Hand-over note: steering and throttle servo for model cars

I visited a maker of radio sets and fittings for model cars. They need a standard-size, high-speed digital servo with metal gears, to sell to car makers and as a spare. They expect 20,000 a year. It is a middle-priced product: cost counts, but stripped gears come back to their own repair desk.

**What it must do**
- At 6 V: 0.8 N m at stall, and 60° in 0.08 s. It must also run from 4.8 V.
- Hold 1 kg on a 20 mm arm (0.2 N m) for long periods.
- Turn 60° each way on normal command, and 90° on request. If the signal is wrong, it must stop itself and stand its own stall torque there.
- No more than 1° of lost motion at the output, or the car wanders.

**What it must fit**
- A mounting plate with a 41 × 20.5 mm opening and the usual four fixing points, 48.8 × 10 mm apart, for 4.5 mm holes.
- At most 32 mm deep below the plate's face and 20 mm high above it, arm screw included. Below the plate, 5 mm is free at one end for the lead.
- Arms with the standard 25-tooth spline, 5.9 mm outside, held by an M3 screw.
- The three-way receiver plug at 2.54 mm pitch. Its contacts carry 3 A.
- At most 70 g without the lead.

**Where it lives**
Outdoors, -10 to 60 °C, in spray and grit, but not under water.

**Making and repair**
Assembly is by hand at benches. The repair desk wants to open the gear side for cleaning and grease without unsoldering anything. The firm has, or buys from regular suppliers, sheet-metal work, casting, machining, gear cutting, heat treatment, circuit assembly, extrusion, surface finishing, and moulding in plastics, rubber and metal powder. Catalogue parts are no problem.

The designer's answer:

**Getting 187 to 1 into a 20 mm width**

The opening gives me a body of 40 × 20 mm. The main load cases are stall, 0.8 N m or 40 N on a 20 mm arm, and the lasting load, a quarter of that. The stops must take the stall torque too.

60° in 0.08 s is 125 rpm. A coreless motor 17 mm across and 18 mm long nearly fills the width. It gives 7 mN m at stall, draws 2.9 A and runs at 23,400 rpm, so I need 23,400 / 125 = 187 to 1. With four greased meshes at about 0.89 each, the train passes 62%: 7 mN m × 186.7 × 0.62 = 0.81 N m.

Three meshes would save a gear. But if the last stays at 12:32, the other two need 8.4 to 1 each, and an 84-tooth wheel at module 0.3 is 25 mm across. So I use four: 10:50 and 12:48 at module 0.3, 10:35 at 0.4 and 12:32 at 0.5. They fold back and forth over three axes in line, 11 and 9 mm apart.

The rear gear shares the motor's axis. Its 14.8 mm wheel has only 1.5 mm to spare on each side, too little to put its pin beside the motor's pinion. The pin therefore stands on a hood over that pinion, with a window for the lower wheel. The rear wheel is a bell that reaches down over the hood.

At stall the output teeth carry 0.8 N m / 8 mm = 100 N over 3.8 mm of shared face. That is about 1,200 MPa between steel flanks at the pitch point. Bar of 42CrMo4, bought hardened and tempered with a yield of 900 MPa, begins to yield at about 1.8 × 900 = 1,600 MPa. The worst flank is on the 10-tooth rear pinion, which I estimate at 1,490 MPa, so the margin there is thin: if a stall test dents it, the pinion must be harder. Shocks from the wheels are to be tested too. The motor pinion and lower wheel carry only 7 mN m / 1.5 mm = 5 N and can be brass.

**The output, its stops and its sensor**

The arm pulls above the top bearing. With 40 N there and 106 N normal to the tooth, the lower bearing sees up to about 120 N. I nest that bearing inside the output gear, which saves height. It is 5 × 9 × 3 mm: a 10 mm one would leave 0.1 mm of metal beside the stop pin, and this leaves 0.6. The upper bearing, 6 × 10 × 3 mm, sits in the top cover.

The stop is a 1.5 mm spring pin in the gear, 5.85 mm out, which meets two blocks in the cover at 95° each way. Stall puts 0.8 N m / 5.85 mm = 137 N on it. At neutral it points away from the middle axis, because the top wheel turns at the same height on that side.

A potentiometer on the middle axis would turn 2.67 × 190° = 507°, and the part reads only 220°. It goes under the output, which turns its shaft one to one. An acetal coupler grips the flats of its shaft between two sprung jaws, so no play enters there.

**Heat, and what the case is made of**

At 0.2 N m the motor draws about 0.72 A through 2.1 ohm, or 1.1 W. A nylon middle case would be cheaper to mould, but would leave most of that heat in the walls beside the motor. Aluminium spreads it round the whole band, about 117 × 21 mm. In still air at 10 W/m²K that still means a rise of some 45 K, so I want the metal.

The middle case is a constant section: motor cradle, two screw ribs and a channel in each corner. It is extruded in 6063, sawn, milled at the ends, bored to 17.1 mm and anodised. A tube has no floor, so a separate gear deck carries the motor, the potentiometer, the lower bearing and the feet of the gear pins. Deck, top cover and bottom cover are moulded in PA6-GF30. All three come from plain two-plate moulds, which ask for draft and for openings that face the mould's travel.

The output gear is moulded from metal powder, with teeth, spline and a blind flatted pocket in one shot. It is then tapped, hardened and ground at its two bearing seats. The other gears are turned and hobbed. Each compound gear is a pinion whose shortened teeth press into a toothed hole in its wheel, which keys it without a weld. The pins are bought needle rollers.

Against spray, a 0.6 mm ring lies in a 0.45 mm groove at each of the three seams. There are small rings under the four case-screw heads, a seal coat under the two top-screw heads, a ring on the shaft and a rubber grommet on the lead.

The board lies under the motor, which is soldered to it by two tabs, with a 0.2 mm film between can and board. A 5 A chip fuse sits on its underside, beside the supply wire's pad. Three wires from the potentiometer fold into the space beside the motor. The lead carries ground, supply and pulse to the plug.

**Putting it together and opening it**

The deck is built first: potentiometer, then the lower gear slid sideways under the hood, its pin, and the motor. It drops into the case. The rear gear, output gear and top gear then stack straight down, followed by upper bearing, shaft ring and cover. Two M1.6 screws hold the gear end shut while the board is soldered from below. The bottom cover and four 30 mm screws close everything.

For service the arm comes off, those six screws come out and the cover lifts off, with the solder untouched. The long screws form their own threads in nylon, so they will not stand endless refitting.

**Check against the brief**

- **Opening:** met by the body, open for the lead. The 40 × 20 mm body has 0.5 and 0.25 mm a side. The grommet stands out 3.2 mm of the 5 allowed, so the servo goes in tilted, lead end first. The lead has to turn in the 1.8 mm left; if it can't, the nose must be shorter.
- **Height:** met below the mounting face, with 28 mm of 32, and open above it, with 17.8 mm of 20. The 2.2 mm left has to take the arm's floor under the screw's head, and the flanges of any rubber grommets under the ears; the buyer has to give both.
- **Fixings, spline and plug:** met, to the given sizes: 48.8 × 10 mm for 4.5 mm holes, 25 teeth on 5.9 mm with M3, 2.54 mm pitch.
- **Stall torque and speed:** both missed. The fuse leaves 0.80 N m on paper, but the lead's two wires of some 0.35 m, at 0.053 ohm/m, bring it to 0.79, before the bridge takes its share. The winding must lose as much resistance as they add. There is no real spare. The torque rests on the 62%, and 0.08 s on a motor that keeps its 23,400 rpm against the train's drag, so both are to be tested, as is running at 4.8 V. The speed will fall short: at 23,400 rpm the motor's back voltage, 2,450 rad/s × 7 mN m / 2.9 A, is already 5.9 V. Stall current grows with the square of a winding's speed, so the plug's 3 A allows one only 1.7% faster, and the model has no such motor. How far the speed falls short has to be measured, and I ask the buyer whether 60° may take a little longer.
- **Lasting load:** to be tested. On a 60 °C day, warm copper turns the 45 K rise into some 60 K. That is hot for the motor and grease, and a bare metal case at 120 °C burns fingers, so the label on top bears a hot-surface sign, 10 mm wide and pressed 0.1 mm deep in black foil. If the motor isn't rated for that heat, another is needed.
- **Travel:** met, with 5° between the 90° command and the stops.
- **Stop at stall:** 137 N on about 1.24 × 1.9 mm of nylon is 58 MPa, against about 100 MPa for moist PA6-GF30, less when hot; to be tested hot. There is no clutch or buffer, so a full-speed run into the stop is a weak spot that I leave to the firmware to prevent. The rotor's energy still has to be worked out, and a buffer added if teeth or blocks can't take it.
- **Lost motion:** to be tested. Tooth play of 0.05 mm a mesh gives about 0.56° at the output, and I estimate 0.9° with play on the pins. Moulded seats are the risk: two of them, each within a 0.12 mm zone, can bring a pair of gears 0.12 mm closer or further apart. Closer takes up 0.09 mm, more than the tooth play; further apart adds 0.6° at the last mesh, and the 1° is missed. The mould's core pins must be trimmed after the first shots.
- **Current:** met at a steady stall at room temperature, 2.9 A against 3 A, but close; missed at -10 °C, where colder copper passes 3.3 A, and briefly in a reversal at full speed, (6 + 5.9) V / 2.07 ohm = 5.7 A. The limiter below must hold both to 3 A. The 5 A fuse guards against shorts. In a hot case I count on four fifths of its rating, and on three quarters of that for lasting use, which is 3 A, so a stall should not blow it. Its 0.015 ohm, in a circuit of 6 V / 2.9 A = 2.07 ohm, takes 0.7% of the stall torque.
- **Lasting stall:** missed. The fuse doesn't guard a servo left stalled, which turns 17 W into heat. That takes a limiter, apart from the firmware, that soon cuts a stalled motor to about 0.8 A, just enough to lift the lasting load. That is still 1.3 W and a rise of some 55 K, more as the copper warms, so a long stall at 60 °C is to be tested too. The limiter's circuit and delay have to be worked out, and how it senses the current: the winding has to make up for any resistance it adds, so the torque is to be measured with both on the board. The model doesn't have the limiter, and no servo should be sold before fuse and limiter are both built in and tested.
- **Mass:** estimated at 60 g without the lead; to be weighed.
- **Spray, grit and temperature:** to be tested.
- **Opening for grease:** met, with six screws and no solder. If the nylon threads wear out too soon in a test, they need metal inserts, and machine screws to suit.
- **Cost:** not costed; to be worked out for 20,000 a year before release.

design.py (build123d, millimetres) builds the pieces and their assembly, and ends with product, the parts list, where each made piece names the folder of its shop programs. Its other words: bodies: what moves as one, the first standing still; joins: how the copies of a body hold; joints: a tree, each at 0 in the pose drawn; stops: copies that meet at the end of a range; couples: gears, screws, belts and cables; cables: drawn only; order: each copy with the way it comes from, and how far; show: about six seconds of the product at work; part_of: the larger machine; in_place: wound, tied or threaded where it sits; yearly: how many are made in a year; spec: the ratings, loads, sizes and flows of such a product; drives: what moves each axis; tools: tool points with their payload; tolerances: datums, sizes and fits that matter, by piece. Part 1 of 2:

FILE: design.py
"""Standard-size high-speed digital servo: four spur meshes, coreless motor, potentiometer feedback."""

from collections import namedtuple
from functools import cache
from math import acos, asin, cos, degrees, pi, radians, sin, tan

from build123d import *


# ---- Case: the four case pieces share one origin, in the middle of the base ----
LENGTH, WIDTH, CORNER = 40, 20, 1.8
CASE_Z0, CASE_Z1, SEAM_Z, TOP_Z = 2, 23, 24.8, 37
DRAFT = 0.6
PILOT_PLAY, COVER_PLAY, LEAD_IN = 0.05, 0.02, 0.3  # a side; the top cover's pilot lines up the output's bearings
LIP_WALL = 0.8
SEAT_ZONE = 0.12  # position of the moulded seats for pins, bearings and motor
SEAL_CORD, SEAL_DEPTH, SEAL_IN, SEAL_OUT = 0.6, 0.45, 1.1, 0.36  # groove, from the outside face; the ring is stretched 5% round its inner wall
CASE_SCREW_X, CASE_SCREW_Y, CASE_SCREW_CLEAR = 17.4, 7.4, 2.2
TOP_SCREW_X, TOP_SCREW_Y, TOP_SCREW_CLEAR = -4.3, 8.1, 1.8
CASE_SCREW_D, CASE_SCREW_L, CASE_HEAD_D, CASE_HEAD_H = 2, 30, 4.5, 0.5
TOP_SCREW_L, ARM_SCREW_L = 16, 5
CASE_SCREWS = [(i * CASE_SCREW_X, j * CASE_SCREW_Y) for i in (-1, 1) for j in (-1, 1)]
TOP_SCREWS = [(TOP_SCREW_X, j * TOP_SCREW_Y) for j in (-1, 1)]

# ---- Gear train, 186.7 to 1 ----
Gear = namedtuple("Gear", "module teeth shift topping", defaults=[0])  # shift and topping in modules
PRESSURE_ANGLE, BACKLASH = 20, 0.025
MOTOR_PINION, LOWER_WHEEL = Gear(0.3, 10, 0.4, 0.05), Gear(0.3, 50, -0.4)
LOWER_PINION, REAR_WHEEL = Gear(0.3, 12, 0.3), Gear(0.3, 48, -0.3)
REAR_PINION, TOP_WHEEL = Gear(0.4, 10, 0.4, 0.05), Gear(0.4, 35, -0.4)
TOP_PINION, OUTPUT_GEAR = Gear(0.5, 12, 0.3), Gear(0.5, 32, -0.3)
OUTPUT_X = -10.3
MIDDLE_X = OUTPUT_X + TOP_PINION.module * (TOP_PINION.teeth + OUTPUT_GEAR.teeth) / 2
MOTOR_X = MIDDLE_X + MOTOR_PINION.module * (MOTOR_PINION.teeth + LOWER_WHEEL.teeth) / 2
TRAVEL = 95
PIN_D, PIN_BORE, FAST_BORE = 2, 2.01, 2.02  # the fast lower gear has the wider bore
RUNNING_GAP = 0.3  # from the lower wheel's tips to the mouldings
MIDDLE_PIN_L, REAR_PIN_L, REAR_PIN_Z = 13.8, 7.8, 28.2
MOTOR_PINION_Z, MOTOR_PINION_H, MOTOR_PINION_BORE = 24, 1.8, 1.48
LOWER_Z, LOWER_WHEEL_H, LOWER_PINION_H, LOWER_STUB_D = 24.45, 1.2, 3.6, 3.8
REAR_Z, REAR_WHEEL_H, REAR_PINION_H, REAR_STUB_D, REAR_STUB_H = 26.1, 1.6, 4.1, 4.1, 1.5
BELL = [(9.6, 3.9), (7, 5.8)]  # the rear wheel's stepped hub: diameter, height
BELL_ROOM = [(7.2, 2.8), (5, 4.3)]
GEAR_TOP_Z, TOP_WHEEL_H, TOP_PINION_H, TOP_STUB_D = 34.5, 2.2, 6.4, 6.3
STUB_PRESS, STUB_NIP, STUB_CLEAR, EDGE = 0.03, 0.01, 0.03, 0.15
BUSH_D, BUSH_H, BUSH_BORE, BUSH_PRESS, BUSH_EDGE = 3.6, 1.5, 2.01, 0.08, 0.3
DECK_BUSH_Z, COVER_BUSH_Z = 22.9, 34.65  # with all end play taken up, wheels that overlap stay 0.15 apart

# ---- Output shaft ----
OUTPUT_Z, OUTPUT_FACE, HUB_D = 27.9, 4, 6.9
Bearing = namedtuple("Bearing", "bore outside width")
UPPER_BEARING, UPPER_BEARING_Z = Bearing(6, 10, 3), 35.1  # MR106ZZ
LOWER_BEARING, LOWER_BEARING_Z = Bearing(5, 9, 3), 27.5  # MR95ZZ
RING_WALL, RING_RELIEF, END_PLAY = 0.6, 0.3, 0.15
JOURNAL_D, UPPER_SEAT_D = 5.998, 9.99  # the upper bearing is pushed onto the shaft, and the cover grips it lightly
POST_JOURNAL_D, LOWER_SEAT_D = 4.99, 8.994  # the lower bearing slips onto its post, and is pressed into the gear
SPLINE_TEETH, SPLINE_D, SPLINE_ROOT_D = 25, 5.9, 5.2  # the standard 25T servo spline, tapped M3
SPLINE_Z0, SPLINE_Z1, SPLINE_EDGE, SPLINE_DRAFT = 39.3, 44.1, 0.3, 0.25
JOURNAL_CONE = 20  # leads bearing and shaft seal from the spline onto the journal
ARM_THREAD, ARM_TAP_DEPTH, ARM_DRILL_D, ARM_DRILL_DEPTH = 3, 6, 2.5, 7.5
COUPLER_D, COUPLER_FLATS, COUPLER_PRESS, COUPLER_PLUG_H = 4.6, 3.8, 0.08, 1.4
JAW_L, JAW_THICK, JAW_NIP, JAW_FREE = 3.1, 0.8, 0.05, 0.2  # each jaw springs back by the nip, with 4 N
GATE_WELL_D, GATE_WELL = 2, 0.6  # in the coupler's top, for the gate's vestige
STOP_PIN_D, STOP_PIN_SPRING, STOP_PIN_L, STOP_PIN_Z, STOP_RADIUS = 1.5, 0.04, 6, 28.4, 5.85
COUPLER_Z = LOWER_BEARING_Z + LOWER_BEARING.width
COUPLER_H = JAW_L + COUPLER_PLUG_H

# ---- Top cover ----
EAR_Z, EAR_THICK, EAR_SPAN = 30.5, 2.5, 54.6
MOUNT_X, MOUNT_Y, MOUNT_D, MOUNT_SLOT = 24.4, 5, 4.5, 3.2  # standard servo mount, 48.8 x 10
RIB_WIDTH, RIB_ROOT, RIB_FLAT, RIB_TIP = 1.9, 1.5, 0.8, 0.15
COVER_DRAFT, COVER_ROUND, CROWN_X, NEAR_END_Z, FAR_END_Z = 2, 1.4, -1, 35.8, 34.9
DISC_D, DISC_Z, TONGUE_WIDTH, TONGUE_X = 19, 37.7, 4, 2.9
BOSS_STEPS = [(13, 39.1), (11.1, 39.9)]  # diameter, top
PAD_X0, PAD_X1, PAD_APEX, PAD_WIDTH0, PAD_WIDTH1, PAD_CORNER, PAD_Z = 3.3, 17.3, 18.7, 18.7, 17.7, 2.2, 37.75
LABEL_X0, LABEL_X1, LABEL_WIDTH0, LABEL_WIDTH1, LABEL_CORNER, LABEL_Z, LABEL_THICK = 4.5, 16.1, 16.6, 15.8, 1.5, 37.5, 0.5
SIGN_X, SIGN_R, SIGN_LINE, SIGN_DEPTH = 11.8, 6, 0.6, 0.1  # hot-surface sign in the label, pressed in with black foil
TOP_SCREW_Z, TOP_SCREW_SEAT_D = 35.55, 3.1
COVER_WALL, PAD_ROOF_Z, ROOF_WALL = SEAL_IN - COVER_PLAY, 36.2, 1.2
SCREW_BOSS_D, CASE_SCREW_PILOT, CASE_SCREW_DEPTH = 3.9, 1.65, 7.4
GEAR_ROOM_D, STOP_Z, STOP_WALL, STOP_CRADLE, BUSH_BOSS_D = 17.25, 32.35, 3.5, 0.3, 5.6
SHAFT_HOLE_D, SHAFT_SEAL_CORD, GLAND_D, GLAND_Z = 6.2, 0.8, 7.42, 39.1  # 11% of squeeze, 70% full, over the bearing's inner ring

# ---- Gear deck, but for its rim ----
DECK_Z0, DECK_Z1, DECK_LIP_Z = 22.1, 24.2, 25.8
HOOD_D, HOOD_Z, HOOD_ROOM_D, HOOD_ROOM_Z, HOOD_BOSS_D, HOOD_BOSS_Z = 6.8, 28.3, 4.3, 27.2, 4.5, 30.35
HOOD_OPEN_D = 5.6  # on the side of the lower wheel, so that the window stays inside the motor's pilot
POST_D, POST_Z = 5.8, 30.2
LOWER_LIFT, LOWER_SLIDE = 0.7, 7  # the lower gear's way in under the hood, from the +y side

# ---- Middle case, inside ----
CASE_WALL, REBATE_WALL, TOP_REBATE, BOTTOM_REBATE = 1.3, 1.2, 1, 4.5
CRADLE_BORE, CRADLE_STOCK, CRADLE_WALL, HORN_D = 17.1, 0.15, 1.2, 1.2
SCREW_RIB_D, TOP_THREAD, TOP_TAP_DEPTH, TOP_DRILL_D, TOP_DRILL_DEPTH = 3.4, 1.6, 4.1, 1.25, 5
NOTCH_WIDTH, NOTCH_Z = 6, 7.2

# ---- Bottom cover, alike at both ends ----
BASE_ROUND = 1
BASE_FLOOR, BASE_LIP_Z, BOARD_POST_X, BOARD_POST_Y, BOARD_POST_D = 1, 2.9, 13.5, 7.7, 1.8
CASE_SCREW_Z, CASE_SCREW_SEAT_D = CASE_HEAD_H, CASE_HEAD_D + 0.2
SCREW_SEAL_CORD, SCREW_SEAL_D, SCREW_SEAL_DEPTH = 0.5, 3.2, 0.4

# ---- Motor, potentiometer and board ----
MOTOR_D, MOTOR_L, MOTOR_SHAFT_D, MOTOR_SHAFT_L, NOSE_D, NOSE_H = 17, 18, 1.5, 3.8, 6, 1
MOTOR_SCREW_Y, MOTOR_PLATE, SMALL_SCREW_D, SMALL_SCREW_L, SMALL_SCREW_CLEAR = 5.5, 2.6, 1.6, 4, 1.8
TAB_Y, TAB_WIDTH, TAB_THICK, TAB_L, TAB_HOLE = 6.3, 1.2, 0.3, 1.8, 1.4
POT_Z, POT_D, POT_H, POT_PLATE, POT_SCREW_Y, POT_SCREW_L, POT_BOSS_D, POT_PILOT = 19, 10, 6, 0.6, 6.7, 5, 3.4, 1.25
POT_SHAFT_D, POT_FLATS, POT_SHAFT_Z = 3, 1.5, 31.7
POT_PITCH, POT_LEG_Y, POT_LEG_L, POT_PAD_Y, POT_WIRE_D, POT_HOLE = 2, -4, 1.8, -6, 0.8, 0.7
POT_BEND, POT_LOOP_Z, POT_LOOP_PITCH = 3 * POT_WIRE_D, 7.7, 0.9
BOARD_L, BOARD_W, BOARD_THICK, BOARD_Z = 36.8, 16.8, 0.8, 3.1
BOARD_CORNER_CUT, BOARD_FAR_CUT, BOARD_NOTCH_W, BOARD_NOTCH_DEPTH, BOARD_ROUND = 2.5, 6.3, 8.4, 1, 0.5
LEAD_PAD_X, LEAD_PAD_PITCH, LEAD_HOLE = -13.8, 2.2, 1
FILM_D, FILM_THICK, FILM_SLOT = 16.8, 0.2, 3
FOAM_X, FOAM_SIDE, FOAM_FREE = -9.2, 6, 10
FUSE_X, FUSE_L, FUSE_W, FUSE_H = -10, 3.2, 1.6, 0.6  # under the board, beside the supply wire's pad
BOARD_TOP = BOARD_Z + BOARD_THICK

# ---- Lead, grommet and plug ----
WIRE_D, LEAD_Z = 1.3, 5.2
GROMMET_FLANGE, GROMMET_LAP, GROMMET_NOSE = 0.8, 0.7, 2.4
GROMMET_PITCH, GROMMET_HOLE, GROMMET_WIDER, GROMMET_HIGHER = 1.5, 1.1, 0.3, 0.45  # it grips each wire and is squeezed in its notch
PLUG_PITCH = 2.54  # JR servo socket, three ways
PLUG_L, PLUG_W, PLUG_H, PLUG_GRIP_L, PLUG_STEP = 14.2, 7.7, 2.5, 5.1, 0.15
PLUG_WINDOW_L, PLUG_TONGUE_L, PLUG_WAY, CONTACT_SIDE = 5.1, 3.2, 1.8, 1.3
PLUG_AT = Location((-6.4, -41, 16.6), (0, 0, 23))
HANK_AT = Location((-30.5, -42, 0), (0, 0, 46))
TIE_WIDTH, TIE_THICK, TIE_SPAN, TIE_HIGH, TIE_MIDDLE_Z = 2.8, 0.3, 8.6, 6.6, 3.5
TIE_KNOT_X, TIE_TURNS = 1.2, (-5, 9, 23)  # the turns fan out from the knot by these angles

UP = (Align.CENTER, Align.CENTER, Align.MIN)
DOWN = (Align.CENTER, Align.CENTER, Align.MAX)


def level(z):
    return Plane.XY.offset(z)


def polar(r, angle):
    return r * cos(angle), r * sin(angle)


def pair(x, y):
    return [(x, -y), (x, y)]


def footprint(inset=0, corner=None):
    """The case's outline, set in by inset."""
    with BuildSketch(mode=Mode.PRIVATE) as outline:
        RectangleRounded(LENGTH - 2 * inset, WIDTH - 2 * inset, corner or CORNER - inset)
    return outline.sketch


def round_screws(inset):
    """The case's outline, set in by inset, its corners round the case screws."""
    return footprint(inset, WIDTH / 2 - CASE_SCREW_Y - inset)


def seal_groove():
    with BuildSketch(mode=Mode.PRIVATE) as groove:
        add(round_screws(SEAL_OUT))
        add(round_screws(SEAL_IN), mode=Mode.SUBTRACT)
    return groove.sketch


def pilot(outline, gaps, z0, z1):
    """A spigot or lip on that outline, with a lead-in round its free end at z1, less the gaps."""
    with BuildPart(mode=Mode.PRIVATE) as made:
        with BuildSketch(level(z0)):
            add(outline)
        extrude(amount=z1 - z0)
        chamfer(made.edges().filter_by_position(Axis.Z, z1 - 0.01, z1 + 0.01), LEAD_IN)
        with BuildSketch(level(z0)):
            add(gaps)
        extrude(amount=z1 - z0, mode=Mode.SUBTRACT)
    return made.part


def pegs(places, d, z0, z1, taper=0):
    """Round bosses or core pins, d across at z0, that narrow toward z1."""
    with BuildPart(mode=Mode.PRIVATE) as made:
        with BuildSketch(level(z0)):
            with Locations(*places):
                Circle(d / 2)
        extrude(amount=z1 - z0, taper=taper)
    return made.part


def turned(*profile):
    """A body of revolution about z from its (diameter, z) corners."""
    with BuildPart(mode=Mode.PRIVATE) as made:
        with BuildSketch(Plane.XZ):
            with BuildLine():
                Polyline(*[(d / 2, z) for d, z in profile], close=True)
            make_face()
        revolve(axis=Axis.Z)
    return made.part


# ---------------------------------------------------------------- teeth
def tip_d(gear):
    return gear.module * (gear.teeth + 2 + 2 * gear.shift - 2 * gear.topping)


def root_d(gear):
    return gear.module * (gear.teeth - 2.5 + 2 * gear.shift)


def half_tooth(gear, r):
    """Half the angle that an involute tooth takes up at radius r."""
    pitch_r, a = gear.module * gear.teeth / 2, radians(PRESSURE_ANGLE)
    thick = gear.module * (pi / 2 + 2 * gear.shift * tan(a)) - BACKLASH
    at_r = acos(min(1, pitch_r * cos(a) / r))
    return thick / (2 * pitch_r) + tan(a) - a - tan(at_r) + at_r


def toothed(gear):
    """The outline of a spur gear, with a tooth on +x."""
    root, tip, step = root_d(gear) / 2, tip_d(gear) / 2, 2 * pi / gear.teeth
    radii = [root + (tip - root) * k / 4 for k in range(5)]
    with BuildSketch(mode=Mode.PRIVATE) as outline:
        with BuildLine():
            for k in range(gear.teeth):
                rising = [polar(r, k * step - half_tooth(gear, r)) for r in radii]
                falling = [polar(r, k * step + half_tooth(gear, r)) for r in radii]
                Spline(*rising)
                ThreePointArc(rising[-1], polar(tip, k * step), falling[-1])
                Spline(*falling)
                ThreePointArc(falling[0], polar(root, (k + 0.5) * step), polar(root, (k + 1) * step - half_tooth(gear, root)))
        make_face()
    return outline.sketch


def stub_hole(pinion, stub_d):
    """Corners of the broached hole that takes a pinion's shortened teeth: tight on their tips and flanks, just clear of their roots."""
    root, outer = root_d(pinion) / 2, (stub_d - STUB_PRESS) / 2
    inner = root + 0.3 * pinion.module
    flank = [(root + STUB_CLEAR, 0.8 * pi / pinion.teeth)]
    flank += [(r, half_tooth(pinion, r) - STUB_NIP / 2 / r) for r in (inner, (inner + outer) / 2, outer)]
    tooth = [(r, -a) for r, a in flank] + [(outer, 0)] + flank[::-1]
    return [polar(r, 2 * pi * k / pinion.teeth + a) for k in range(pinion.teeth) for r, a in tooth]


def serration():
    """Corners of the output spline."""
    tooth = [(SPLINE_ROOT_D, -0.43), (SPLINE_D, -0.12), (SPLINE_D, 0.12), (SPLINE_ROOT_D, 0.43)]
    return [polar(d / 2, 2 * pi * (k + part) / SPLINE_TEETH) for k in range(SPLINE_TEETH) for d, part in tooth]


def meshing(turn, gear, mate, toward):
    """The angle at which mate's gaps meet the teeth of gear, which stands at turn; mate lies toward that bearing."""
    return (toward + 180 + 180 / mate.teeth - (turn - toward) * gear.teeth / mate.teeth) % (360 / mate.teeth)


def pinion(gear, height, stub_d, stub_h, bore=PIN_BORE):
    """A pinion whose teeth are turned down at the foot, where it is pressed into its wheel."""
    with BuildPart() as part:
        extrude(toothed(gear), amount=height)
        add(turned((bore, 0), (stub_d - 2 * EDGE, 0), (stub_d, EDGE), (stub_d, stub_h), (tip_d(gear) + 1, stub_h),
                   (tip_d(gear) + 1, height), (bore, height)), mode=Mode.INTERSECT)
    return part.part


def wheel(gear, height, hole):
    with BuildPart() as part:
        with BuildSketch():
            add(toothed(gear))
            Polygon(*hole, align=None, mode=Mode.SUBTRACT)
        extrude(amount=height)
    return part.part


# ---------------------------------------------------------------- case
LOWER_ROOM_D = tip_d(LOWER_WHEEL) + 2 * RUNNING_GAP


def pad_outline(inset=0):
    with BuildSketch(mode=Mode.PRIVATE) as outline:
        with BuildLine():
            left, right = PAD_WIDTH0 / 2 - inset, PAD_WIDTH1 / 2 - inset
            Polyline((PAD_X1 - inset, right), (PAD_X0 + inset, left), (PAD_X0 + inset, -left), (PAD_X1 - inset, -right))
            ThreePointArc((PAD_X1 - inset, -right), (PAD_APEX - inset, 0), (PAD_X1 - inset, right))
        make_face()
        fillet(outline.vertices(), PAD_CORNER - inset)
    return outline.sketch


def label_outline(play=0):
    with BuildSketch(mode=Mode.PRIVATE) as outline:
        left, right = LABEL_WIDTH0 / 2 + play, LABEL_WIDTH1 / 2 + play
        Polygon((LABEL_X0 - play, -left), (LABEL_X1 + play, -right), (LABEL_X1 + play, right), (LABEL_X0 - play, left), align=None)
        fillet(outline.vertices(), LABEL_CORNER + play)
    return outline.sketch


def under_roof(lower=0):
    """All below the cover's crown: two arcs that fall from its highest line to the ends."""
    with BuildPart(mode=Mode.PRIVATE) as below:
        with BuildSketch(Plane.XZ):
            with BuildLine():
                crown, near, far = (CROWN_X, TOP_Z - lower), (-LENGTH / 2, NEAR_END_Z - lower), (LENGTH / 2, FAR_END_Z - lower)
                Polyline(far, (LENGTH / 2, CASE_Z1), (-LENGTH / 2, CASE_Z1), near)
                TangentArc(crown, near, tangent=(-1, 0))
                TangentArc(crown, far, tangent=(1, 0))
            make_face()
        extrude(amount=WIDTH, both=True)
    return below.part


def rim(body, above):
    """The edges round a body's crown."""
    boxes = [(edge, edge.bounding_box()) for edge in body.edges()]
    return [edge for edge, box in boxes if box.min.Z > above and not (box.size.X < 0.01 and abs(box.min.X - CROWN_X) < 0.01)]


@cache
def cover_skin():
    """The outside of the top cover, as one solid."""
    with BuildPart(mode=Mode.PRIVATE) as skin:
        with BuildSketch(level(EAR_Z)):
            add(footprint())
        extrude(amount=TOP_Z + 1 - EAR_Z, taper=COVER_DRAFT)
        add(under_roof(), mode=Mode.INTERSECT)
        fillet(rim(skin, EAR_Z + 1), COVER_ROUND)
        # Stepped output boss, with the tongue that backs the middle pin
        with BuildSketch(level(NEAR_END_Z - COVER_ROUND)):
            with Locations((OUTPUT_X, 0)):
                Circle(DISC_D / 2)
            with Locations(((OUTPUT_X + TONGUE_X) / 2, 0)):
                SlotOverall(TONGUE_X - OUTPUT_X, TONGUE_WIDTH)
        extrude(amount=DISC_Z - NEAR_END_Z + COVER_ROUND, taper=DRAFT)
        fillet(skin.edges().group_by(Axis.Z)[-1], 0.2)
        for d, top in BOSS_STEPS:
            add(pegs([(OUTPUT_X, 0)], d, DISC_Z, top, COVER_DRAFT))
            fillet(skin.edges().group_by(Axis.Z)[-1], 0.3)
        # Label pad
        with BuildSketch(level(FAR_END_Z - COVER_ROUND)):
            add(pad_outline())
        extrude(amount=PAD_Z - FAR_END_Z + COVER_ROUND, taper=COVER_DRAFT)
        fillet(skin.edges().filter_by_position(Axis.Z, PAD_Z - 0.01, PAD_Z + 0.01).filter_by(lambda e: e.bounding_box().min.X > PAD_X0), 0.2)
        with BuildSketch(level(LABEL_Z)):
            add(label_outline(0.1))
        extrude(amount=PAD_Z - LABEL_Z, mode=Mode.SUBTRACT)
        # Skirt and slotted ears, each with its rib
        with BuildSketch(level(EAR_Z)):
            add(footprint())
        extrude(amount=SEAM_Z - EAR_Z, taper=DRAFT)
        with BuildSketch(level(EAR_Z)):
            RectangleRounded(EAR_SPAN, WIDTH, CORNER)
            with GridLocations(2 * MOUNT_X, 2 * MOUNT_Y, 2, 2):
                Circle(MOUNT_D / 2, mode=Mode.SUBTRACT)
            with GridLocations(EAR_SPAN, 2 * MOUNT_Y, 2, 2):
                Rectangle(EAR_SPAN - 2 * MOUNT_X, MOUNT_SLOT, mode=Mode.SUBTRACT)
        extrude(amount=-EAR_THICK, taper=DRAFT)
        with BuildSketch(Plane.XZ):
            root = LENGTH / 2 - 0.2
            Polygon((root, EAR_Z), (EAR_SPAN / 2, EAR_Z), (EAR_SPAN / 2, EAR_Z + RIB_TIP),
                    (LENGTH / 2 + RIB_FLAT, EAR_Z + RIB_ROOT), (root, EAR_Z + RIB_ROOT), align=None)
            mirror(about=Plane.YZ)
        extrude(amount=RIB_WIDTH / 2, both=True)
        # Flat seats for the top screws, open to the sides
        with BuildSketch(level(TOP_SCREW_Z)):
            with Locations(*pair(TOP_SCREW_X, WIDTH / 2)):
                SlotCenterToCenter(WIDTH - 2 * TOP_SCREW_Y, TOP_SCREW_SEAT_D, rotation=90)
        extrude(amount=DISC_Z + 0.1 - TOP_SCREW_Z, mode=Mode.SUBTRACT)
    return skin.part


@cache
def cover_room():
    """The inside of the top cover"""
    output, pins = [(OUTPUT_X, 0)], [(MIDDLE_X, 0), (MOTOR_X, 0)]
    with BuildPart(mode=Mode.PRIVATE) as room:
        with BuildSketch(level(SEAM_Z)):
            add(footprint(COVER_WALL))
        extrude(amount=TOP_Z - SEAM_Z, taper=DRAFT)
        add(under_roof(ROOF_WALL), mode=Mode.INTERSECT)
        fillet(rim(room, EAR_Z), 0.55)
        add(pegs(output, DISC_D - 2 * ROOF_WALL - 0.3, EAR_Z, PAD_ROOF_Z, DRAFT))
        with BuildSketch(level(EAR_Z)):
            add(pad_outline(ROOF_WALL))
        extrude(amount=PAD_ROOF_Z - EAR_Z, taper=COVER_DRAFT)
        # Screw bosses, run into the walls and cut back round the gears
        with BuildSketch(level(SEAM_Z)):
            for x, y in CASE_SCREWS:
                with Locations((x + (1 if x > 0 else -1), y + (1 if y > 0 else -1))):
                    RectangleRounded(SCREW_BOSS_D + 1.4, SCREW_BOSS_D + 1.4, SCREW_BOSS_D / 2 - 0.3)
            for x, y in TOP_SCREWS:
                with Locations((x, y + (1 if y > 0 else -1))):
                    SlotOverall(SCREW_BOSS_D + 2, SCREW_BOSS_D, rotation=90)
        extrude(amount=TOP_Z - SEAM_Z, taper=-DRAFT, mode=Mode.SUBTRACT)
        add(pegs(output, GEAR_ROOM_D, SEAM_Z, STOP_Z, DRAFT))
        add(pegs(pins[:1], LOWER_ROOM_D, SEAM_Z, REAR_Z + 0.2))
        # Bearing boss, bush bosses and the rib that ties them
        add(pegs(output, BOSS_STEPS[0][0], TOP_Z, UPPER_BEARING_Z), mode=Mode.SUBTRACT)
        add(pegs(pins, BUSH_BOSS_D, TOP_Z, COVER_BUSH_Z + 0.15), mode=Mode.SUBTRACT)
        with Locations(((OUTPUT_X + MOTOR_X) / 2, 0, UPPER_BEARING_Z + 0.1)):
            Box(MOTOR_X - OUTPUT_X, LIP_WALL, 2, align=UP, mode=Mode.SUBTRACT)
        # The two blocks that the stop pin meets, each with a cradle for it and run into a screw boss
        cradle = STOP_PIN_D / 2 + STOP_PIN_SPRING
        with BuildSketch(level(STOP_Z)):
            with Locations(Location((OUTPUT_X, 0), 180 - TRAVEL)):
                with Locations((UPPER_BEARING.outside / 2 + 0.1, STOP_CRADLE - cradle)):
                    Rectangle(4.4, STOP_WALL, align=(Align.MIN, Align.MAX))
                with Locations((STOP_RADIUS, 0)):
                    Circle(cradle, mode=Mode.SUBTRACT)
            mirror(about=Plane.XZ)
        extrude(amount=TOP_Z - STOP_Z, taper=-DRAFT, mode=Mode.SUBTRACT)
        # Seats: the upper bearing's, with the shaft seal's gland above it, each with its lead-in
        shoulder = UPPER_BEARING_Z + UPPER_BEARING.width + END_PLAY
        with Locations(*output):
            add(turned((0, UPPER_BEARING_Z), (UPPER_SEAT_D + 0.5, UPPER_BEARING_Z), (UPPER_SEAT_D, UPPER_BEARING_Z + LEAD_IN), (UPPER_SEAT_D, shoulder),
                       (GLAND_D + 0.25, shoulder), (GLAND_D, shoulder + 0.22), (GLAND_D, GLAND_Z), (SHAFT_HOLE_D, GLAND_Z),
                       (SHAFT_HOLE_D, BOSS_STEPS[-1][1]), (0, BOSS_STEPS[-1][1])))
        add(pegs(pins, BUSH_D - BUSH_PRESS, COVER_BUSH_Z, COVER_BUSH_Z + BUSH_H))
        add(pegs(pins[:1], PIN_D + 0.2, COVER_BUSH_Z, DECK_BUSH_Z + MIDDLE_PIN_L + 0.15))
        add(pegs(CASE_SCREWS, CASE_SCREW_PILOT, SEAM_Z, SEAM_Z + CASE_SCREW_DEPTH, DRAFT))
        add(pegs(TOP_SCREWS, TOP_SCREW_CLEAR + 0.15, SEAM_Z, TOP_SCREW_Z, DRAFT))
    return room.part


def make_top_cover():
    with BuildPart() as cover:
        add(cover_skin())
        add(cover_room(), mode=Mode.SUBTRACT)
    return cover.part


def hot_sign():
    """Three waves of heat over a bar, in a triangle that points to the arm."""
    corners = (pi / 3, pi, -pi / 3)
    wave = [(0.6 - 0.26 * k, 0.2 * sin(k * pi / 4)) for k in range(9)]
    with BuildSketch(mode=Mode.PRIVATE) as sign:
        Polygon(*[polar(SIGN_R, a) for a in corners], align=None)
        Polygon(*[polar(SIGN_R - 2 * SIGN_LINE, a) for a in corners], align=None, mode=Mode.SUBTRACT)
        with Locations((1.35, 0)):
            Rectangle(SIGN_LINE, 4.8)
        for y in (-1.1, 0, 1.1):
            Polygon(*[(x, y + s + 0.22) for x, s in wave], *[(x, y + s - 0.22) for x, s in wave[::-1]], align=None)
    return sign.sketch


def make_label():
    with BuildPart() as label:
        extrude(label_outline(), amount=LABEL_THICK)
        extrude(Pos(SIGN_X, 0, LABEL_THICK) * hot_sign(), amount=SIGN_DEPTH, both=True, mode=Mode.SUBTRACT)
    return label.part


def rebate_outline(play=0):
    """The pilot in each end of the middle case."""
    return round_screws(REBATE_WALL + play)


def top_rebate_outline():
    with BuildSketch(mode=Mode.PRIVATE) as outline:
        add(rebate_outline())
        with Locations(*TOP_SCREWS):
            Circle(SCREW_RIB_D / 2 - 0.1, mode=Mode.SUBTRACT)
        fillet(outline.vertices().filter_by_position(Axis.X, TOP_SCREW_X - 2, TOP_SCREW_X + 2).filter_by(lambda v: abs(v.Y) > TOP_SCREW_Y + 0.1), 1.1)
    return outline.sketch


def wheel_lane():
    """The strip along which the lower wheel slides in."""
    with BuildSketch(mode=Mode.PRIVATE) as lane:
        with Locations((MIDDLE_X, 0)):
            Rectangle(LOWER_ROOM_D + 0.1, WIDTH)
    return lane.sketch


def hood_window():
    """The plan of the opening in which the lower wheel slides up to the motor pinion."""
    with BuildSketch(mode=Mode.PRIVATE) as window:
        with Locations((MOTOR_X, 0)):
            Circle(HOOD_OPEN_D / 2 + 0.1)
        add(wheel_lane(), mode=Mode.INTERSECT)
        with Locations((MOTOR_X, 0)):
            Circle(HOOD_ROOM_D / 2)
    return window.sketch


@cache
def deck_skin():
    """The gear deck before the holes that are formed from below."""
    output, motor = [(OUTPUT_X, 0)], [(MOTOR_X, 0)]
    lip = COVER_WALL + COVER_PLAY
    with BuildPart(mode=Mode.PRIVATE) as deck:
        with BuildSketch(level(CASE_Z1)):
            add(footprint())
        extrude(amount=SEAM_Z - CASE_Z1)
        # Spigot into the middle case
        with BuildSketch(mode=Mode.PRIVATE) as gaps:
            with Locations(*CASE_SCREWS):
                Rectangle(SCREW_BOSS_D, SCREW_BOSS_D)
            with Locations(*TOP_SCREWS):
                RectangleRounded(SCREW_RIB_D + 2, SCREW_RIB_D + 0.2, 0.8)
        add(pilot(rebate_outline(PILOT_PLAY), gaps.sketch, CASE_Z1, DECK_Z0))
        # Lips that set the top cover, open on one side for the lower wheel to pass
        with BuildSketch(mode=Mode.PRIVATE) as gaps:
            add(footprint(lip + LIP_WALL, 1))
            with Locations(*CASE_SCREWS, *TOP_SCREWS):
                Rectangle(SCREW_BOSS_D + 0.6, SCREW_BOSS_D + 0.6)
            with Locations((MIDDLE_X, LOWER_SLIDE)):
                Rectangle(LOWER_ROOM_D, LOWER_SLIDE)
        add(pilot(footprint(lip), gaps.sketch, SEAM_Z, DECK_LIP_Z))
        # The tray between the lips, with a land round each screw, cut back round the lower wheel
        with BuildSketch(level(DECK_Z1)):
            add(footprint(lip + LIP_WALL, 1))
            with Locations(*CASE_SCREWS, *TOP_SCREWS):
                RectangleRounded(SCREW_BOSS_D - 0.1, SCREW_BOSS_D - 0.3, 1.6, mode=Mode.SUBTRACT)
            with Locations((MIDDLE_X, 0)):
                Circle(LOWER_ROOM_D / 2)
        extrude(amount=SEAM_Z - DECK_Z1, mode=Mode.SUBTRACT)
        # Seal grooves, which open into the top screws' holes
        with BuildSketch(level(CASE_Z1), level(SEAM_Z - SEAL_DEPTH)):
            add(seal_groove())
            with Locations(*pair(TOP_SCREW_X, TOP_SCREW_Y + TOP_SCREW_CLEAR / 4)):
                Rectangle(TOP_SCREW_CLEAR + 0.2, TOP_SCREW_CLEAR / 2 + 0.2)
        extrude(amount=SEAL_DEPTH, mode=Mode.SUBTRACT)
        # Post for the lower bearing, with its ribs
        add(pegs(output, POST_D + 0.06, DECK_Z1, LOWER_BEARING_Z, DRAFT))
        with Locations(*output):
            add(turned((0, LOWER_BEARING_Z), (POST_JOURNAL_D, LOWER_BEARING_Z), (POST_JOURNAL_D, POST_Z - LEAD_IN), (POST_JOURNAL_D - 0.5, POST_Z), (0, POST_Z)))
        with Locations((OUTPUT_X, 0, DECK_Z1)):
            Box(1.4, WIDTH - 2 * lip - LIP_WALL, DECK_LIP_Z - DECK_Z1, align=UP)
        # Hood over the motor pinion, on which the rear pin stands
        with BuildSketch(level(DECK_Z1)):
            with Locations(*motor):
                Circle(HOOD_D / 2)
            add(wheel_lane(), mode=Mode.SUBTRACT)
            with Locations(*motor):
                Circle(HOOD_OPEN_D / 2)
        extrude(amount=HOOD_Z - DECK_Z1, taper=3.5)
        add(pegs(motor, HOOD_BOSS_D, HOOD_Z, HOOD_BOSS_Z, COVER_DRAFT))
        add(pegs(motor, BUSH_BORE, REAR_PIN_Z, HOOD_BOSS_Z), mode=Mode.SUBTRACT)
        add(pegs([(MIDDLE_X, 0)], BUSH_D - BUSH_PRESS, DECK_BUSH_Z, DECK_Z1), mode=Mode.SUBTRACT)
        # Bosses for the potentiometer
        add(pegs(pair(OUTPUT_X, POT_SCREW_Y), POT_BOSS_D, DECK_Z0, POT_Z, DRAFT))
    return deck.part


def make_gear_deck():
    with BuildPart() as deck:
        add(deck_skin())
        with BuildSketch(level(DECK_Z0)):
            add(hood_window())
        extrude(amount=HOOD_ROOM_Z - DECK_Z0, taper=DRAFT, mode=Mode.SUBTRACT)
        add(pegs([(OUTPUT_X, 0), (MOTOR_X, 0)], NOSE_D + PILOT_PLAY, DECK_Z0, DECK_Z0 + NOSE_H + 0.1), mode=Mode.SUBTRACT)
        add(pegs([(OUTPUT_X, 0)], POT_SHAFT_D + 0.35, DECK_Z0, POST_Z, DRAFT), mode=Mode.SUBTRACT)
        add(pegs(pair(OUTPUT_X, POT_SCREW_Y), POT_PILOT, POT_Z, DECK_Z1 - 0.3), mode=Mode.SUBTRACT)
        add(pegs(pair(MOTOR_X, MOTOR_SCREW_Y), SMALL_SCREW_CLEAR, DECK_Z0, DECK_Z1), mode=Mode.SUBTRACT)
        add(pegs(CASE_SCREWS, CASE_SCREW_CLEAR, CASE_Z1, SEAM_Z), mode=Mode.SUBTRACT)
        add(pegs(TOP_SCREWS, TOP_SCREW_CLEAR, CASE_Z1, SEAM_Z), mode=Mode.SUBTRACT)
    return deck.part


@cache
def case_section():
    """The extruded section: a tube with a cradle for the motor, two screw ribs and a channel in each corner."""
    channel = WIDTH / 2 - CASE_WALL - CASE_SCREW_Y
    end, side, root = LENGTH / 2 - CASE_WALL, WIDTH / 2 - CASE_WALL, WIDTH / 2 - CASE_WALL - TOP_SCREW_Y
    bore, cradle = CRADLE_BORE / 2 - CRADLE_STOCK, CRADLE_BORE / 2 + CRADLE_WALL
    wedge = asin((side - root) / (cradle + root))
    horn = acos((CASE_SCREW_X - channel - HORN_D / 2 - MOTOR_X) / (bore + HORN_D / 2))
    with BuildSketch(mode=Mode.PRIVATE) as section:
        add(footprint())
        with BuildLine():  # the room of potentiometer and board
            pen = Line((-end, 0), (-end, CASE_SCREW_Y))
            pen = JernArc(pen @ 1, pen % 1, channel, -180)
            pen = JernArc(pen @ 1, pen % 1, HORN_D / 2, 180)
            pen = JernArc(pen @ 1, pen % 1, channel, -90)
            pen = Line(pen @ 1, (TOP_SCREW_X - SCREW_RIB_D / 2 - root, side))
            pen = JernArc(pen @ 1, pen % 1, root, -90)
            pen = JernArc(pen @ 1, pen % 1, SCREW_RIB_D / 2, 180)
            pen = JernArc(pen @ 1, pen % 1, root, -90)
            pen = Line(pen @ 1, (MOTOR_X - (cradle + root) * cos(wedge), side))
            pen = JernArc(pen @ 1, pen % 1, root, -90 - degrees(wedge))
            JernArc(pen @ 1, pen % 1, cradle, degrees(wedge))
            mirror(about=Plane.XZ)
        make_face(mode=Mode.SUBTRACT)
        with BuildLine():  # the motor's room
            pen = JernArc((MOTOR_X - bore, 0), (0, 1), bore, degrees(horn) - 180)
            pen = JernArc(pen @ 1, pen % 1, HORN_D / 2, 180 - degrees(horn))
            pen = Line(pen @ 1, (CASE_SCREW_X - channel, CASE_SCREW_Y))
            pen = JernArc(pen @ 1, pen % 1, channel, -180)
            Line(pen @ 1, (end, 0))
            mirror(about=Plane.XZ)
        make_face(mode=Mode.SUBTRACT)
    return section.sketch


def make_middle_case():
    with BuildPart() as case:
        with BuildSketch(level(CASE_Z0)):
            add(case_section())
        extrude(amount=CASE_Z1 - CASE_Z0)
        # Rebates for the deck and for the board, the motor's seat and the notch for the grommet
        with BuildSketch(level(CASE_Z1)):
            add(top_rebate_outline())
        extrude(amount=-TOP_REBATE, mode=Mode.SUBTRACT)
        with BuildSketch(level(CASE_Z0)):
            add(rebate_outline())
        extrude(amount=BOTTOM_REBATE, mode=Mode.SUBTRACT)
        add(pegs([(MOTOR_X, 0)], CRADLE_BORE, CASE_Z0, CASE_Z1), mode=Mode.SUBTRACT)
        with Locations((-LENGTH / 2, 0, CASE_Z0)):
            Box(4 * CASE_WALL, NOTCH_WIDTH, NOTCH_Z - CASE_Z0, align=UP, mode=Mode.SUBTRACT)
        with Locations(*[(x, y, CASE_Z1) for x, y in TOP_SCREWS]):
            Hole(TOP_THREAD / 2, TOP_TAP_DEPTH)
            Hole(TOP_DRILL_D / 2, TOP_DRILL_DEPTH)
    return case.part


@cache
def base_skin():
    """The outside of the bottom cover, up to its seam."""
    with BuildPart(mode=Mode.PRIVATE) as base:
        extrude(footprint(), amount=CASE_Z0)
        fillet(base.edges().group_by(Axis.Z)[0], BASE_ROUND)
        # Seats for the screw heads, open to the corners, and pockets for their rings
        with BuildSketch():
            with GridLocations(LENGTH, WIDTH, 2, 2):
                RectangleRounded(LENGTH - 2 * CASE_SCREW_X + CASE_SCREW_SEAT_D, WIDTH - 2 * CASE_SCREW_Y + CASE_SCREW_SEAT_D, CASE_SCREW_SEAT_D / 2)
        extrude(amount=CASE_SCREW_Z, mode=Mode.SUBTRACT)
        add(pegs(CASE_SCREWS, SCREW_SEAL_D, 0, CASE_SCREW_Z + SCREW_SEAL_DEPTH), mode=Mode.SUBTRACT)
    return base.part


def make_bottom_cover():
    inside = REBATE_WALL + PILOT_PLAY + LIP_WALL
    with BuildPart() as base:
        add(base_skin())
        # Tray, lip, seal groove and posts. Either pair of posts may carry the board, and either gap in the lip take the grommet
        with BuildSketch(level(BASE_FLOOR)):
            add(footprint(inside, 1))
            with Locations(*CASE_SCREWS):
                Circle(CASE_SCREW_SEAT_D / 2 + LIP_WALL, mode=Mode.SUBTRACT)
        extrude(amount=CASE_Z0 - BASE_FLOOR, mode=Mode.SUBTRACT)
        with BuildSketch(mode=Mode.PRIVATE) as gaps:
            add(footprint(inside, 1))
            with Locations(*CASE_SCREWS):
                Rectangle(SCREW_BOSS_D, 3)
            Rectangle(LENGTH, NOTCH_WIDTH + 2 * GROMMET_LAP + 0.2)
        add(pilot(rebate_outline(PILOT_PLAY), gaps.sketch, CASE_Z0, BASE_LIP_Z))
        with BuildSketch(level(CASE_Z0)):
            add(seal_groove())
        extrude(amount=-SEAL_DEPTH, mode=Mode.SUBTRACT)
        add(pegs(pair(-BOARD_POST_X, BOARD_POST_Y) + pair(BOARD_POST_X, BOARD_POST_Y), BOARD_POST_D, BASE_FLOOR, BOARD_Z))
        add(pegs(CASE_SCREWS, CASE_SCREW_CLEAR, 0, CASE_Z0), mode=Mode.SUBTRACT)
    return base.part


def make_cable_grommet():
    """Along x, from the outside face of the case and the bottom seam"""
    high, middle = NOTCH_Z - CASE_Z0, LEAD_Z - CASE_Z0
    with BuildPart() as grommet:
        with BuildSketch(Plane.YZ):
            Rectangle(NOTCH_WIDTH + GROMMET_WIDER, high + GROMMET_HIGHER, align=(Align.CENTER, Align.MIN))
        extrude(amount=CASE_WALL)
        with BuildSketch(Plane.YZ.offset(-GROMMET_FLANGE), Plane.YZ.offset(CASE_WALL)) as flange:
            Rectangle(NOTCH_WIDTH + 2 * GROMMET_LAP, high + GROMMET_LAP, align=(Align.CENTER, Align.MIN))
            fillet(flange.vertices().group_by(Axis.Y)[-1], GROMMET_LAP)
        extrude(amount=GROMMET_FLANGE)
        with BuildSketch(Plane.YZ.offset(-GROMMET_FLANGE)):
            with Locations((0, middle)):
                SlotOverall(3 * WIRE_D + 2.4, WIRE_D + 2.4)
        extrude(amount=-GROMMET_NOSE, taper=6)
        with BuildSketch(Plane.YZ):
            with Locations(*[(k * GROMMET_PITCH, middle) for k in (-1, 0, 1)]):
                Circle(GROMMET_HOLE / 2)
        extrude(amount=GROMMET_FLANGE + GROMMET_NOSE, both=True, mode=Mode.SUBTRACT)
    return grommet.part


# ---------------------------------------------------------------- gears, but for the spline
def journal(d):
    """The output's journal at diameter d, with the cone that leads onto it."""
    neck, slope = SPLINE_Z0 - OUTPUT_Z, 2 * tan(radians(JOURNAL_CONE))
    return turned((0, OUTPUT_FACE), (d, OUTPUT_FACE), (d, neck - (d - JOURNAL_D) / slope), (JOURNAL_D - LEAD_IN * slope, neck + LEAD_IN), (0, neck + LEAD_IN))


def output_body(journal_d, seat_d):
    """The output gear from its underside, with these bearing seats and without the arm screw's hole."""
    recess, shoulder = COUPLER_Z - OUTPUT_Z, UPPER_BEARING_Z - OUTPUT_Z
    neck, top, relief = SPLINE_Z0 - OUTPUT_Z, SPLINE_Z1 - OUTPUT_Z, LOWER_SEAT_D - 2 * RING_WALL
    with BuildPart(mode=Mode.PRIVATE) as gear:
        with BuildSketch(level(neck)):
            Polygon(*serration(), align=None)
        extrude(amount=top - neck, taper=SPLINE_DRAFT)
        add(turned((0, neck), (SPLINE_D + 1, neck), (SPLINE_D + 1, top - SPLINE_EDGE - 0.5), (SPLINE_D - 2 * SPLINE_EDGE, top), (0, top)), mode=Mode.INTERSECT)
        extrude(toothed(OUTPUT_GEAR), amount=OUTPUT_FACE)
        add(pegs([(0, 0)], HUB_D, shoulder, OUTPUT_FACE, -DRAFT))
        add(journal(journal_d))
        # Lower bearing's recess, the flatted pocket that keys the coupler, and the stop pin's hole
        mouth = LOWER_SEAT_D + 2 * EDGE
        add(turned((0, 0), (mouth, 0), (seat_d, (mouth - seat_d) / 2), (seat_d, recess), (relief, recess), (relief, recess + RING_RELIEF), (0, recess + RING_RELIEF)), mode=Mode.SUBTRACT)
        with BuildSketch(level(recess)):
            add(flatted(COUPLER_D, COUPLER_FLATS))
        extrude(amount=COUPLER_H, mode=Mode.SUBTRACT)
        add(pegs([(-STOP_RADIUS, 0)], STOP_PIN_D, 0, OUTPUT_FACE), mode=Mode.SUBTRACT)
    return gear.part


def make_output_gear():
    """Teeth and spline are moulded to size in one cavity, as the finest hob is too coarse for the spline"""
    with BuildPart() as gear:
        add(output_body(JOURNAL_D, LOWER_SEAT_D))
        with Locations((0, 0, SPLINE_Z1 - OUTPUT_Z)):
            Hole(ARM_THREAD / 2, ARM_TAP_DEPTH)
            Hole(ARM_DRILL_D / 2, ARM_DRILL_DEPTH)
    return gear.part


def flatted(d, across):
    """A circle with two flats."""
    with BuildSketch(mode=Mode.PRIVATE) as flats:
        Circle(d / 2)
        Rectangle(across, 2 * d, mode=Mode.INTERSECT)
    return flats.sketch


def make_pot_coupler():
    """A plug that is pressed into the gear on its round ends. Two jaws hang free under it and nip the flats of the potentiometer's shaft."""
    gap = POT_FLATS - 2 * JAW_NIP
    with BuildPart() as coupler:
        with BuildSketch():
            add(flatted(COUPLER_D - 2 * JAW_FREE, gap + 2 * JAW_THICK))
            Rectangle(gap, COUPLER_D, mode=Mode.SUBTRACT)
        extrude(amount=JAW_L)
        chamfer(coupler.edges().group_by(Axis.Z)[0].filter_by(Axis.Y).group_by(SortBy.LENGTH)[-1], LEAD_IN)
        with BuildSketch(level(JAW_L)):
            add(flatted(COUPLER_D + COUPLER_PRESS, COUPLER_FLATS))
        extrude(amount=COUPLER_PLUG_H)
        chamfer(coupler.edges().group_by(Axis.Z)[-1], LEAD_IN)
        add(pegs([(0, 0)], GATE_WELL_D, COUPLER_H, COUPLER_H - GATE_WELL, 10), mode=Mode.SUBTRACT)
    return coupler.part


def make_motor_pinion():
    with BuildPart() as part:
        extrude(toothed(MOTOR_PINION), amount=MOTOR_PINION_H)
        Hole(MOTOR_PINION_BORE / 2)
    return part.part


def make_lower_wheel():
    return wheel(LOWER_WHEEL, LOWER_WHEEL_H, stub_hole(LOWER_PINION, LOWER_STUB_D))


def make_lower_pinion():
    return pinion(LOWER_PINION, LOWER_PINION_H, LOWER_STUB_D, LOWER_WHEEL_H, FAST_BORE)


def make_rear_wheel():
    """A bell that reaches down over the deck's hood."""
    with BuildPart() as bell:
        extrude(toothed(REAR_WHEEL), amount=REAR_WHEEL_H)
        for d, height in BELL:
            Cylinder(d / 2, height, align=UP)
        for d, depth in BELL_ROOM:
            Cylinder(d / 2, depth, align=UP, mode=Mode.SUBTRACT)
        with BuildSketch():
            Polygon(*stub_hole(REAR_PINION, REAR_STUB_D), align=None)
        extrude(amount=BELL[-1][1], mode=Mode.SUBTRACT)
    return bell.part


def make_rear_pinion():
    return pinion(REAR_PINION, REAR_PINION_H, REAR_STUB_D, REAR_STUB_H)


def make_top_wheel():
    return wheel(TOP_WHEEL, TOP_WHEEL_H, stub_hole(TOP_PINION, TOP_STUB_D))


def make_top_pinion():
    return pinion(TOP_PINION, TOP_PINION_H, TOP_STUB_D, TOP_WHEEL_H)


def make_pin_bush():
    """Knurled outside, alike at both ends."""
    with BuildPart() as bush:
        Cylinder(BUSH_D / 2, BUSH_H, align=UP)
        chamfer(bush.edges().filter_by(GeomType.CIRCLE), BUSH_EDGE)
        Hole(BUSH_BORE / 2)
    return bush.part


# ---------------------------------------------------------------- electrics
MOTOR_PADS = pair(MOTOR_X, TAB_Y)
LEAD_PADS = [(LEAD_PAD_X, k * LEAD_PAD_PITCH) for k in (1, 0, -1)]  # ground, supply, pulse
POT_PADS = [(OUTPUT_X + k * POT_PITCH, POT_PAD_Y) for k in (-1, 0, 1)]  # 3.3 V, wiper, ground


def board_outline():
    with BuildSketch(mode=Mode.PRIVATE) as outline:
        Rectangle(BOARD_L, BOARD_W)
        with GridLocations(BOARD_L, BOARD_W, 2, 2):
            Rectangle(2 * BOARD_CORNER_CUT, 2 * BOARD_CORNER_CUT, mode=Mode.SUBTRACT)
        with Locations(*pair(BOARD_L / 2, BOARD_W / 2)):  # clear of the posts at the end that the motor carries
            Rectangle(2 * BOARD_FAR_CUT, 2 * BOARD_CORNER_CUT, mode=Mode.SUBTRACT)
        with Locations((-BOARD_L / 2, 0)):
            Rectangle(2 * BOARD_NOTCH_DEPTH + 0.2, BOARD_NOTCH_W, mode=Mode.SUBTRACT)
        fillet(outline.vertices(), BOARD_ROUND)
    return outline.sketch


def make_control_board():
    with BuildPart() as board:
        extrude(board_outline(), amount=BOARD_THICK)
        for places, d in ((MOTOR_PADS, TAB_HOLE), (LEAD_PADS, LEAD_HOLE), (POT_PADS, POT_HOLE)):
            with Locations(*places):
                Hole(d / 2)
    return board.part

def make_insulating_film():
    with BuildPart() as film:
        with BuildSketch():
            Circle(FILM_D / 2)
            with Locations(*pair(0, FILM_D / 2)):
                RectangleRounded(FILM_SLOT, FILM_D - 2 * TAB_Y + TAB_THICK + 0.2, 0.5, mode=Mode.SUBTRACT)
        extrude(amount=FILM_THICK)
    return film.part


def make_foam_pad():
    """A spacer, not a seal: cut flat, it stands on end between board and potentiometer, 0.9 longer than their gap."""
    with BuildPart() as pad:
        with BuildSketch():
            RectangleRounded(FOAM_FREE, FOAM_SIDE, 0.5)
        extrude(amount=FOAM_SIDE)
    return pad.part


# ---------------------------------------------------------------- bought parts
def make_motor():
    """Can and end cap, from the front face"""
    with BuildPart() as can:
        Cylinder(MOTOR_D / 2, MOTOR_L, align=DOWN)
        chamfer(can.edges().filter_by(GeomType.CIRCLE), 0.4)
        Cylinder(NOSE_D / 2, NOSE_H, align=UP)
        add(pegs([(0, 0)], MOTOR_D - 2, -MOTOR_PLATE, 2 - MOTOR_L), mode=Mode.SUBTRACT)
        add(pegs([(0, 0)], MOTOR_SHAFT_D + 0.04, NOSE_H, 0.6 - MOTOR_L), mode=Mode.SUBTRACT)
        with Locations(*pair(0, MOTOR_SCREW_Y)):
            Hole(SMALL_SCREW_D / 2, MOTOR_PLATE)
        with Locations(*[(0, y, -MOTOR_L) for _, y in MOTOR_PADS]):
            Box(TAB_WIDTH, TAB_THICK, TAB_L, align=DOWN)
    return can.part


def make_motor_rotor():
    with BuildPart() as rotor:
        add(pegs([(0, 0)], MOTOR_SHAFT_D, MOTOR_SHAFT_L, 0.7 - MOTOR_L))
        add(pegs([(0, 0)], MOTOR_D - 2.6, -MOTOR_PLATE - 0.4, 3.5 - MOTOR_L))
        add(pegs([(0, 0)], 4, -MOTOR_PLATE - 0.1, 2.1 - MOTOR_L))
    return rotor.part


def make_potentiometer():
    """From the face of its mounting plate"""
    with BuildPart() as pot:
        Cylinder(POT_D / 2, POT_H, align=DOWN)
        with BuildSketch():
            SlotCenterToCenter(2 * POT_SCREW_Y, POT_BOSS_D, rotation=90)
            with Locations(*pair(0, POT_SCREW_Y)):
                Circle(SMALL_SCREW_CLEAR / 2, mode=Mode.SUBTRACT)
        extrude(amount=-POT_PLATE)
        Cylinder(NOSE_D / 2, DECK_Z0 + NOSE_H - POT_Z, align=UP)
        chamfer(pot.edges().group_by(Axis.Z)[-1], 0.3)
        add(pegs([(0, 0)], POT_SHAFT_D + 0.04, -2, DECK_Z0 + NOSE_H - POT_Z), mode=Mode.SUBTRACT)
        add(pegs([(0, 0)], POT_D - 2, -2, -4), mode=Mode.SUBTRACT)
        with Locations(*[(k * POT_PITCH, POT_LEG_Y, -POT_H) for k in (-1, 0, 1)]):
            Box(0.9, 0.3, POT_LEG_L, align=DOWN)
    return pot.part


def make_potentiometer_shaft():
    with BuildPart() as shaft:
        extrude(flatted(POT_SHAFT_D, POT_FLATS), amount=POT_SHAFT_Z - POT_Z)
        chamfer(shaft.edges().group_by(Axis.Z)[-1], 0.2)
        add(pegs([(0, 0)], POT_SHAFT_D, -2.1, COUPLER_Z - 0.3 - POT_Z))
        add(pegs([(0, 0)], POT_D - 2.4, -2.1, -3.9))
    return shaft.part


def make_fuse():
    """From the underside of the board"""
    with BuildPart() as fuse:
        Box(FUSE_L, FUSE_W, FUSE_H, align=DOWN)
    return fuse.part


def inner_ring(bearing):
    with BuildPart() as ring:
        Cylinder(bearing.bore / 2 + RING_WALL, bearing.width, align=UP)
        Hole(bearing.bore / 2)
        chamfer(ring.edges().filter_by(GeomType.CIRCLE).group_by(SortBy.RADIUS)[0], EDGE)
    return ring.part


def outer_ring(bearing):
    with BuildPart() as ring:
        Cylinder(bearing.outside / 2, bearing.width, align=UP)
        chamfer(ring.edges().filter_by(GeomType.CIRCLE), EDGE)
        for z in (0, bearing.width - 0.2):
            add(pegs([(0, 0)], bearing.outside - 2 * RING_WALL, z, z + 0.2), mode=Mode.SUBTRACT)
        Hole(bearing.bore / 2 + RING_WALL + 0.02)
    return ring.part


def make_upper_bearing_inner():
    return inner_ring(UPPER_BEARING)


def make_upper_bearing_outer():
    return outer_ring(UPPER_BEARING)


def make_lower_bearing_inner():
    return inner_ring(LOWER_BEARING)


def make_lower_bearing_outer():
    return outer_ring(LOWER_BEARING)


def dowel(d, length):
    with BuildPart() as pin:
        Cylinder(d / 2, length, align=UP)
        chamfer(pin.edges().filter_by(GeomType.CIRCLE), d / 10)
    return pin.part


def make_middle_pin():
    return dowel(PIN_D, MIDDLE_PIN_L)


def make_rear_pin():
    return dowel(PIN_D, REAR_PIN_L)


def make_stop_pin():
    with BuildPart() as pin:
        add(dowel(STOP_PIN_D + STOP_PIN_SPRING, STOP_PIN_L))
        Hole(STOP_PIN_D / 4)
    return pin.part


def pan_screw(d, length, head_d, head_h, point):
    with BuildPart() as screw:
        Cylinder(head_d / 2, head_h, align=UP)
        fillet(screw.edges().group_by(Axis.Z)[-1], head_h * 0.45)
        add(turned((0, 0), (d, 0), (d, point - length), (max(d - 2 * point, 0.3), -length), (0, -length)))
        with BuildSketch(level(head_h)):
            Rectangle(head_d / 2, d / 5)
            Rectangle(d / 5, head_d / 2)
        extrude(amount=-0.6 * head_h, mode=Mode.SUBTRACT)
    return screw.part


def six_lobes(across):
    with BuildSketch(mode=Mode.PRIVATE) as socket:
        Circle(across / 2)
        with PolarLocations(0.55 * across, 6):
            Circle(0.18 * across, mode=Mode.SUBTRACT)
    return socket.sketch


def make_case_screw():
    with BuildPart() as screw:
        Cylinder(CASE_HEAD_D / 2, CASE_HEAD_H, align=UP)
        fillet(screw.edges().group_by(Axis.Z)[-1], 0.2)
        add(turned((0, 0), (CASE_SCREW_D, 0), (CASE_SCREW_D, 0.4 - CASE_SCREW_L), (CASE_SCREW_D - 0.8, -CASE_SCREW_L), (0, -CASE_SCREW_L)))
        with BuildSketch(level(CASE_HEAD_H)):
            add(six_lobes(1.5))
        extrude(amount=-0.7, mode=Mode.SUBTRACT)
    return screw.part


def make_motor_screw():
    return pan_screw(SMALL_SCREW_D, SMALL_SCREW_L, 3.2, 1.3, 0.2)


def make_pot_screw():
    return pan_screw(SMALL_SCREW_D, POT_SCREW_L, 3, 1.3, 1.3)


def make_top_screw():
    with BuildPart() as screw:
        Cylinder(1.5, 1.6, align=UP)
        fillet(screw.edges().group_by(Axis.Z)[-1], 0.4)
        add(turned((0, 0), (TOP_THREAD, 0), (TOP_THREAD, 0.2 - TOP_SCREW_L), (TOP_THREAD - 0.4, -TOP_SCREW_L), (0, -TOP_SCREW_L)))
        with BuildSketch(level(1.6)):
            add(six_lobes(2.1))
        extrude(amount=-0.9, mode=Mode.SUBTRACT)
    return screw.part


def make_arm_screw():
    with BuildPart() as screw:
        with BuildSketch(Plane.XZ):
            with BuildLine():
                Polyline((1.4, 1.65), (0, 1.65), (0, -ARM_SCREW_L), (1.15, -ARM_SCREW_L), (ARM_THREAD / 2, 0.35 - ARM_SCREW_L), (ARM_THREAD / 2, 0), (2.85, 0), (2.85, 0.3))
                RadiusArc((2.85, 0.3), (1.4, 1.65), -3.2)
            make_face()
        revolve(axis=Axis.Z)
        with BuildSketch(level(1.65)):
            RegularPolygon(1, 6, major_radius=False)
        extrude(amount=-1.2, mode=Mode.SUBTRACT)
        add(turned((0, 1.65), (2.45, 1.65), (0, 0.9)), mode=Mode.SUBTRACT)
    return screw.part


def o_ring(bore, cord):
    with BuildPart() as ring:
        Torus((bore + cord) / 2, cord / 2)
    return ring.part


def make_shaft_seal():
    return o_ring(UPPER_BEARING.bore, SHAFT_SEAL_CORD)


def make_screw_seal():
    """Stretched onto its screw, which it grips."""
    return o_ring(CASE_SCREW_D, SCREW_SEAL_CORD)


def make_case_seal():
    """A thin O-ring"""
    path = round_screws(SEAL_IN - SEAL_CORD / 2).wire()
    with BuildPart() as ring:
        with BuildSketch(Plane(path @ 0, z_dir=path % 0)):
            Circle(SEAL_CORD / 2)
        sweep(path=path)
    return ring.part
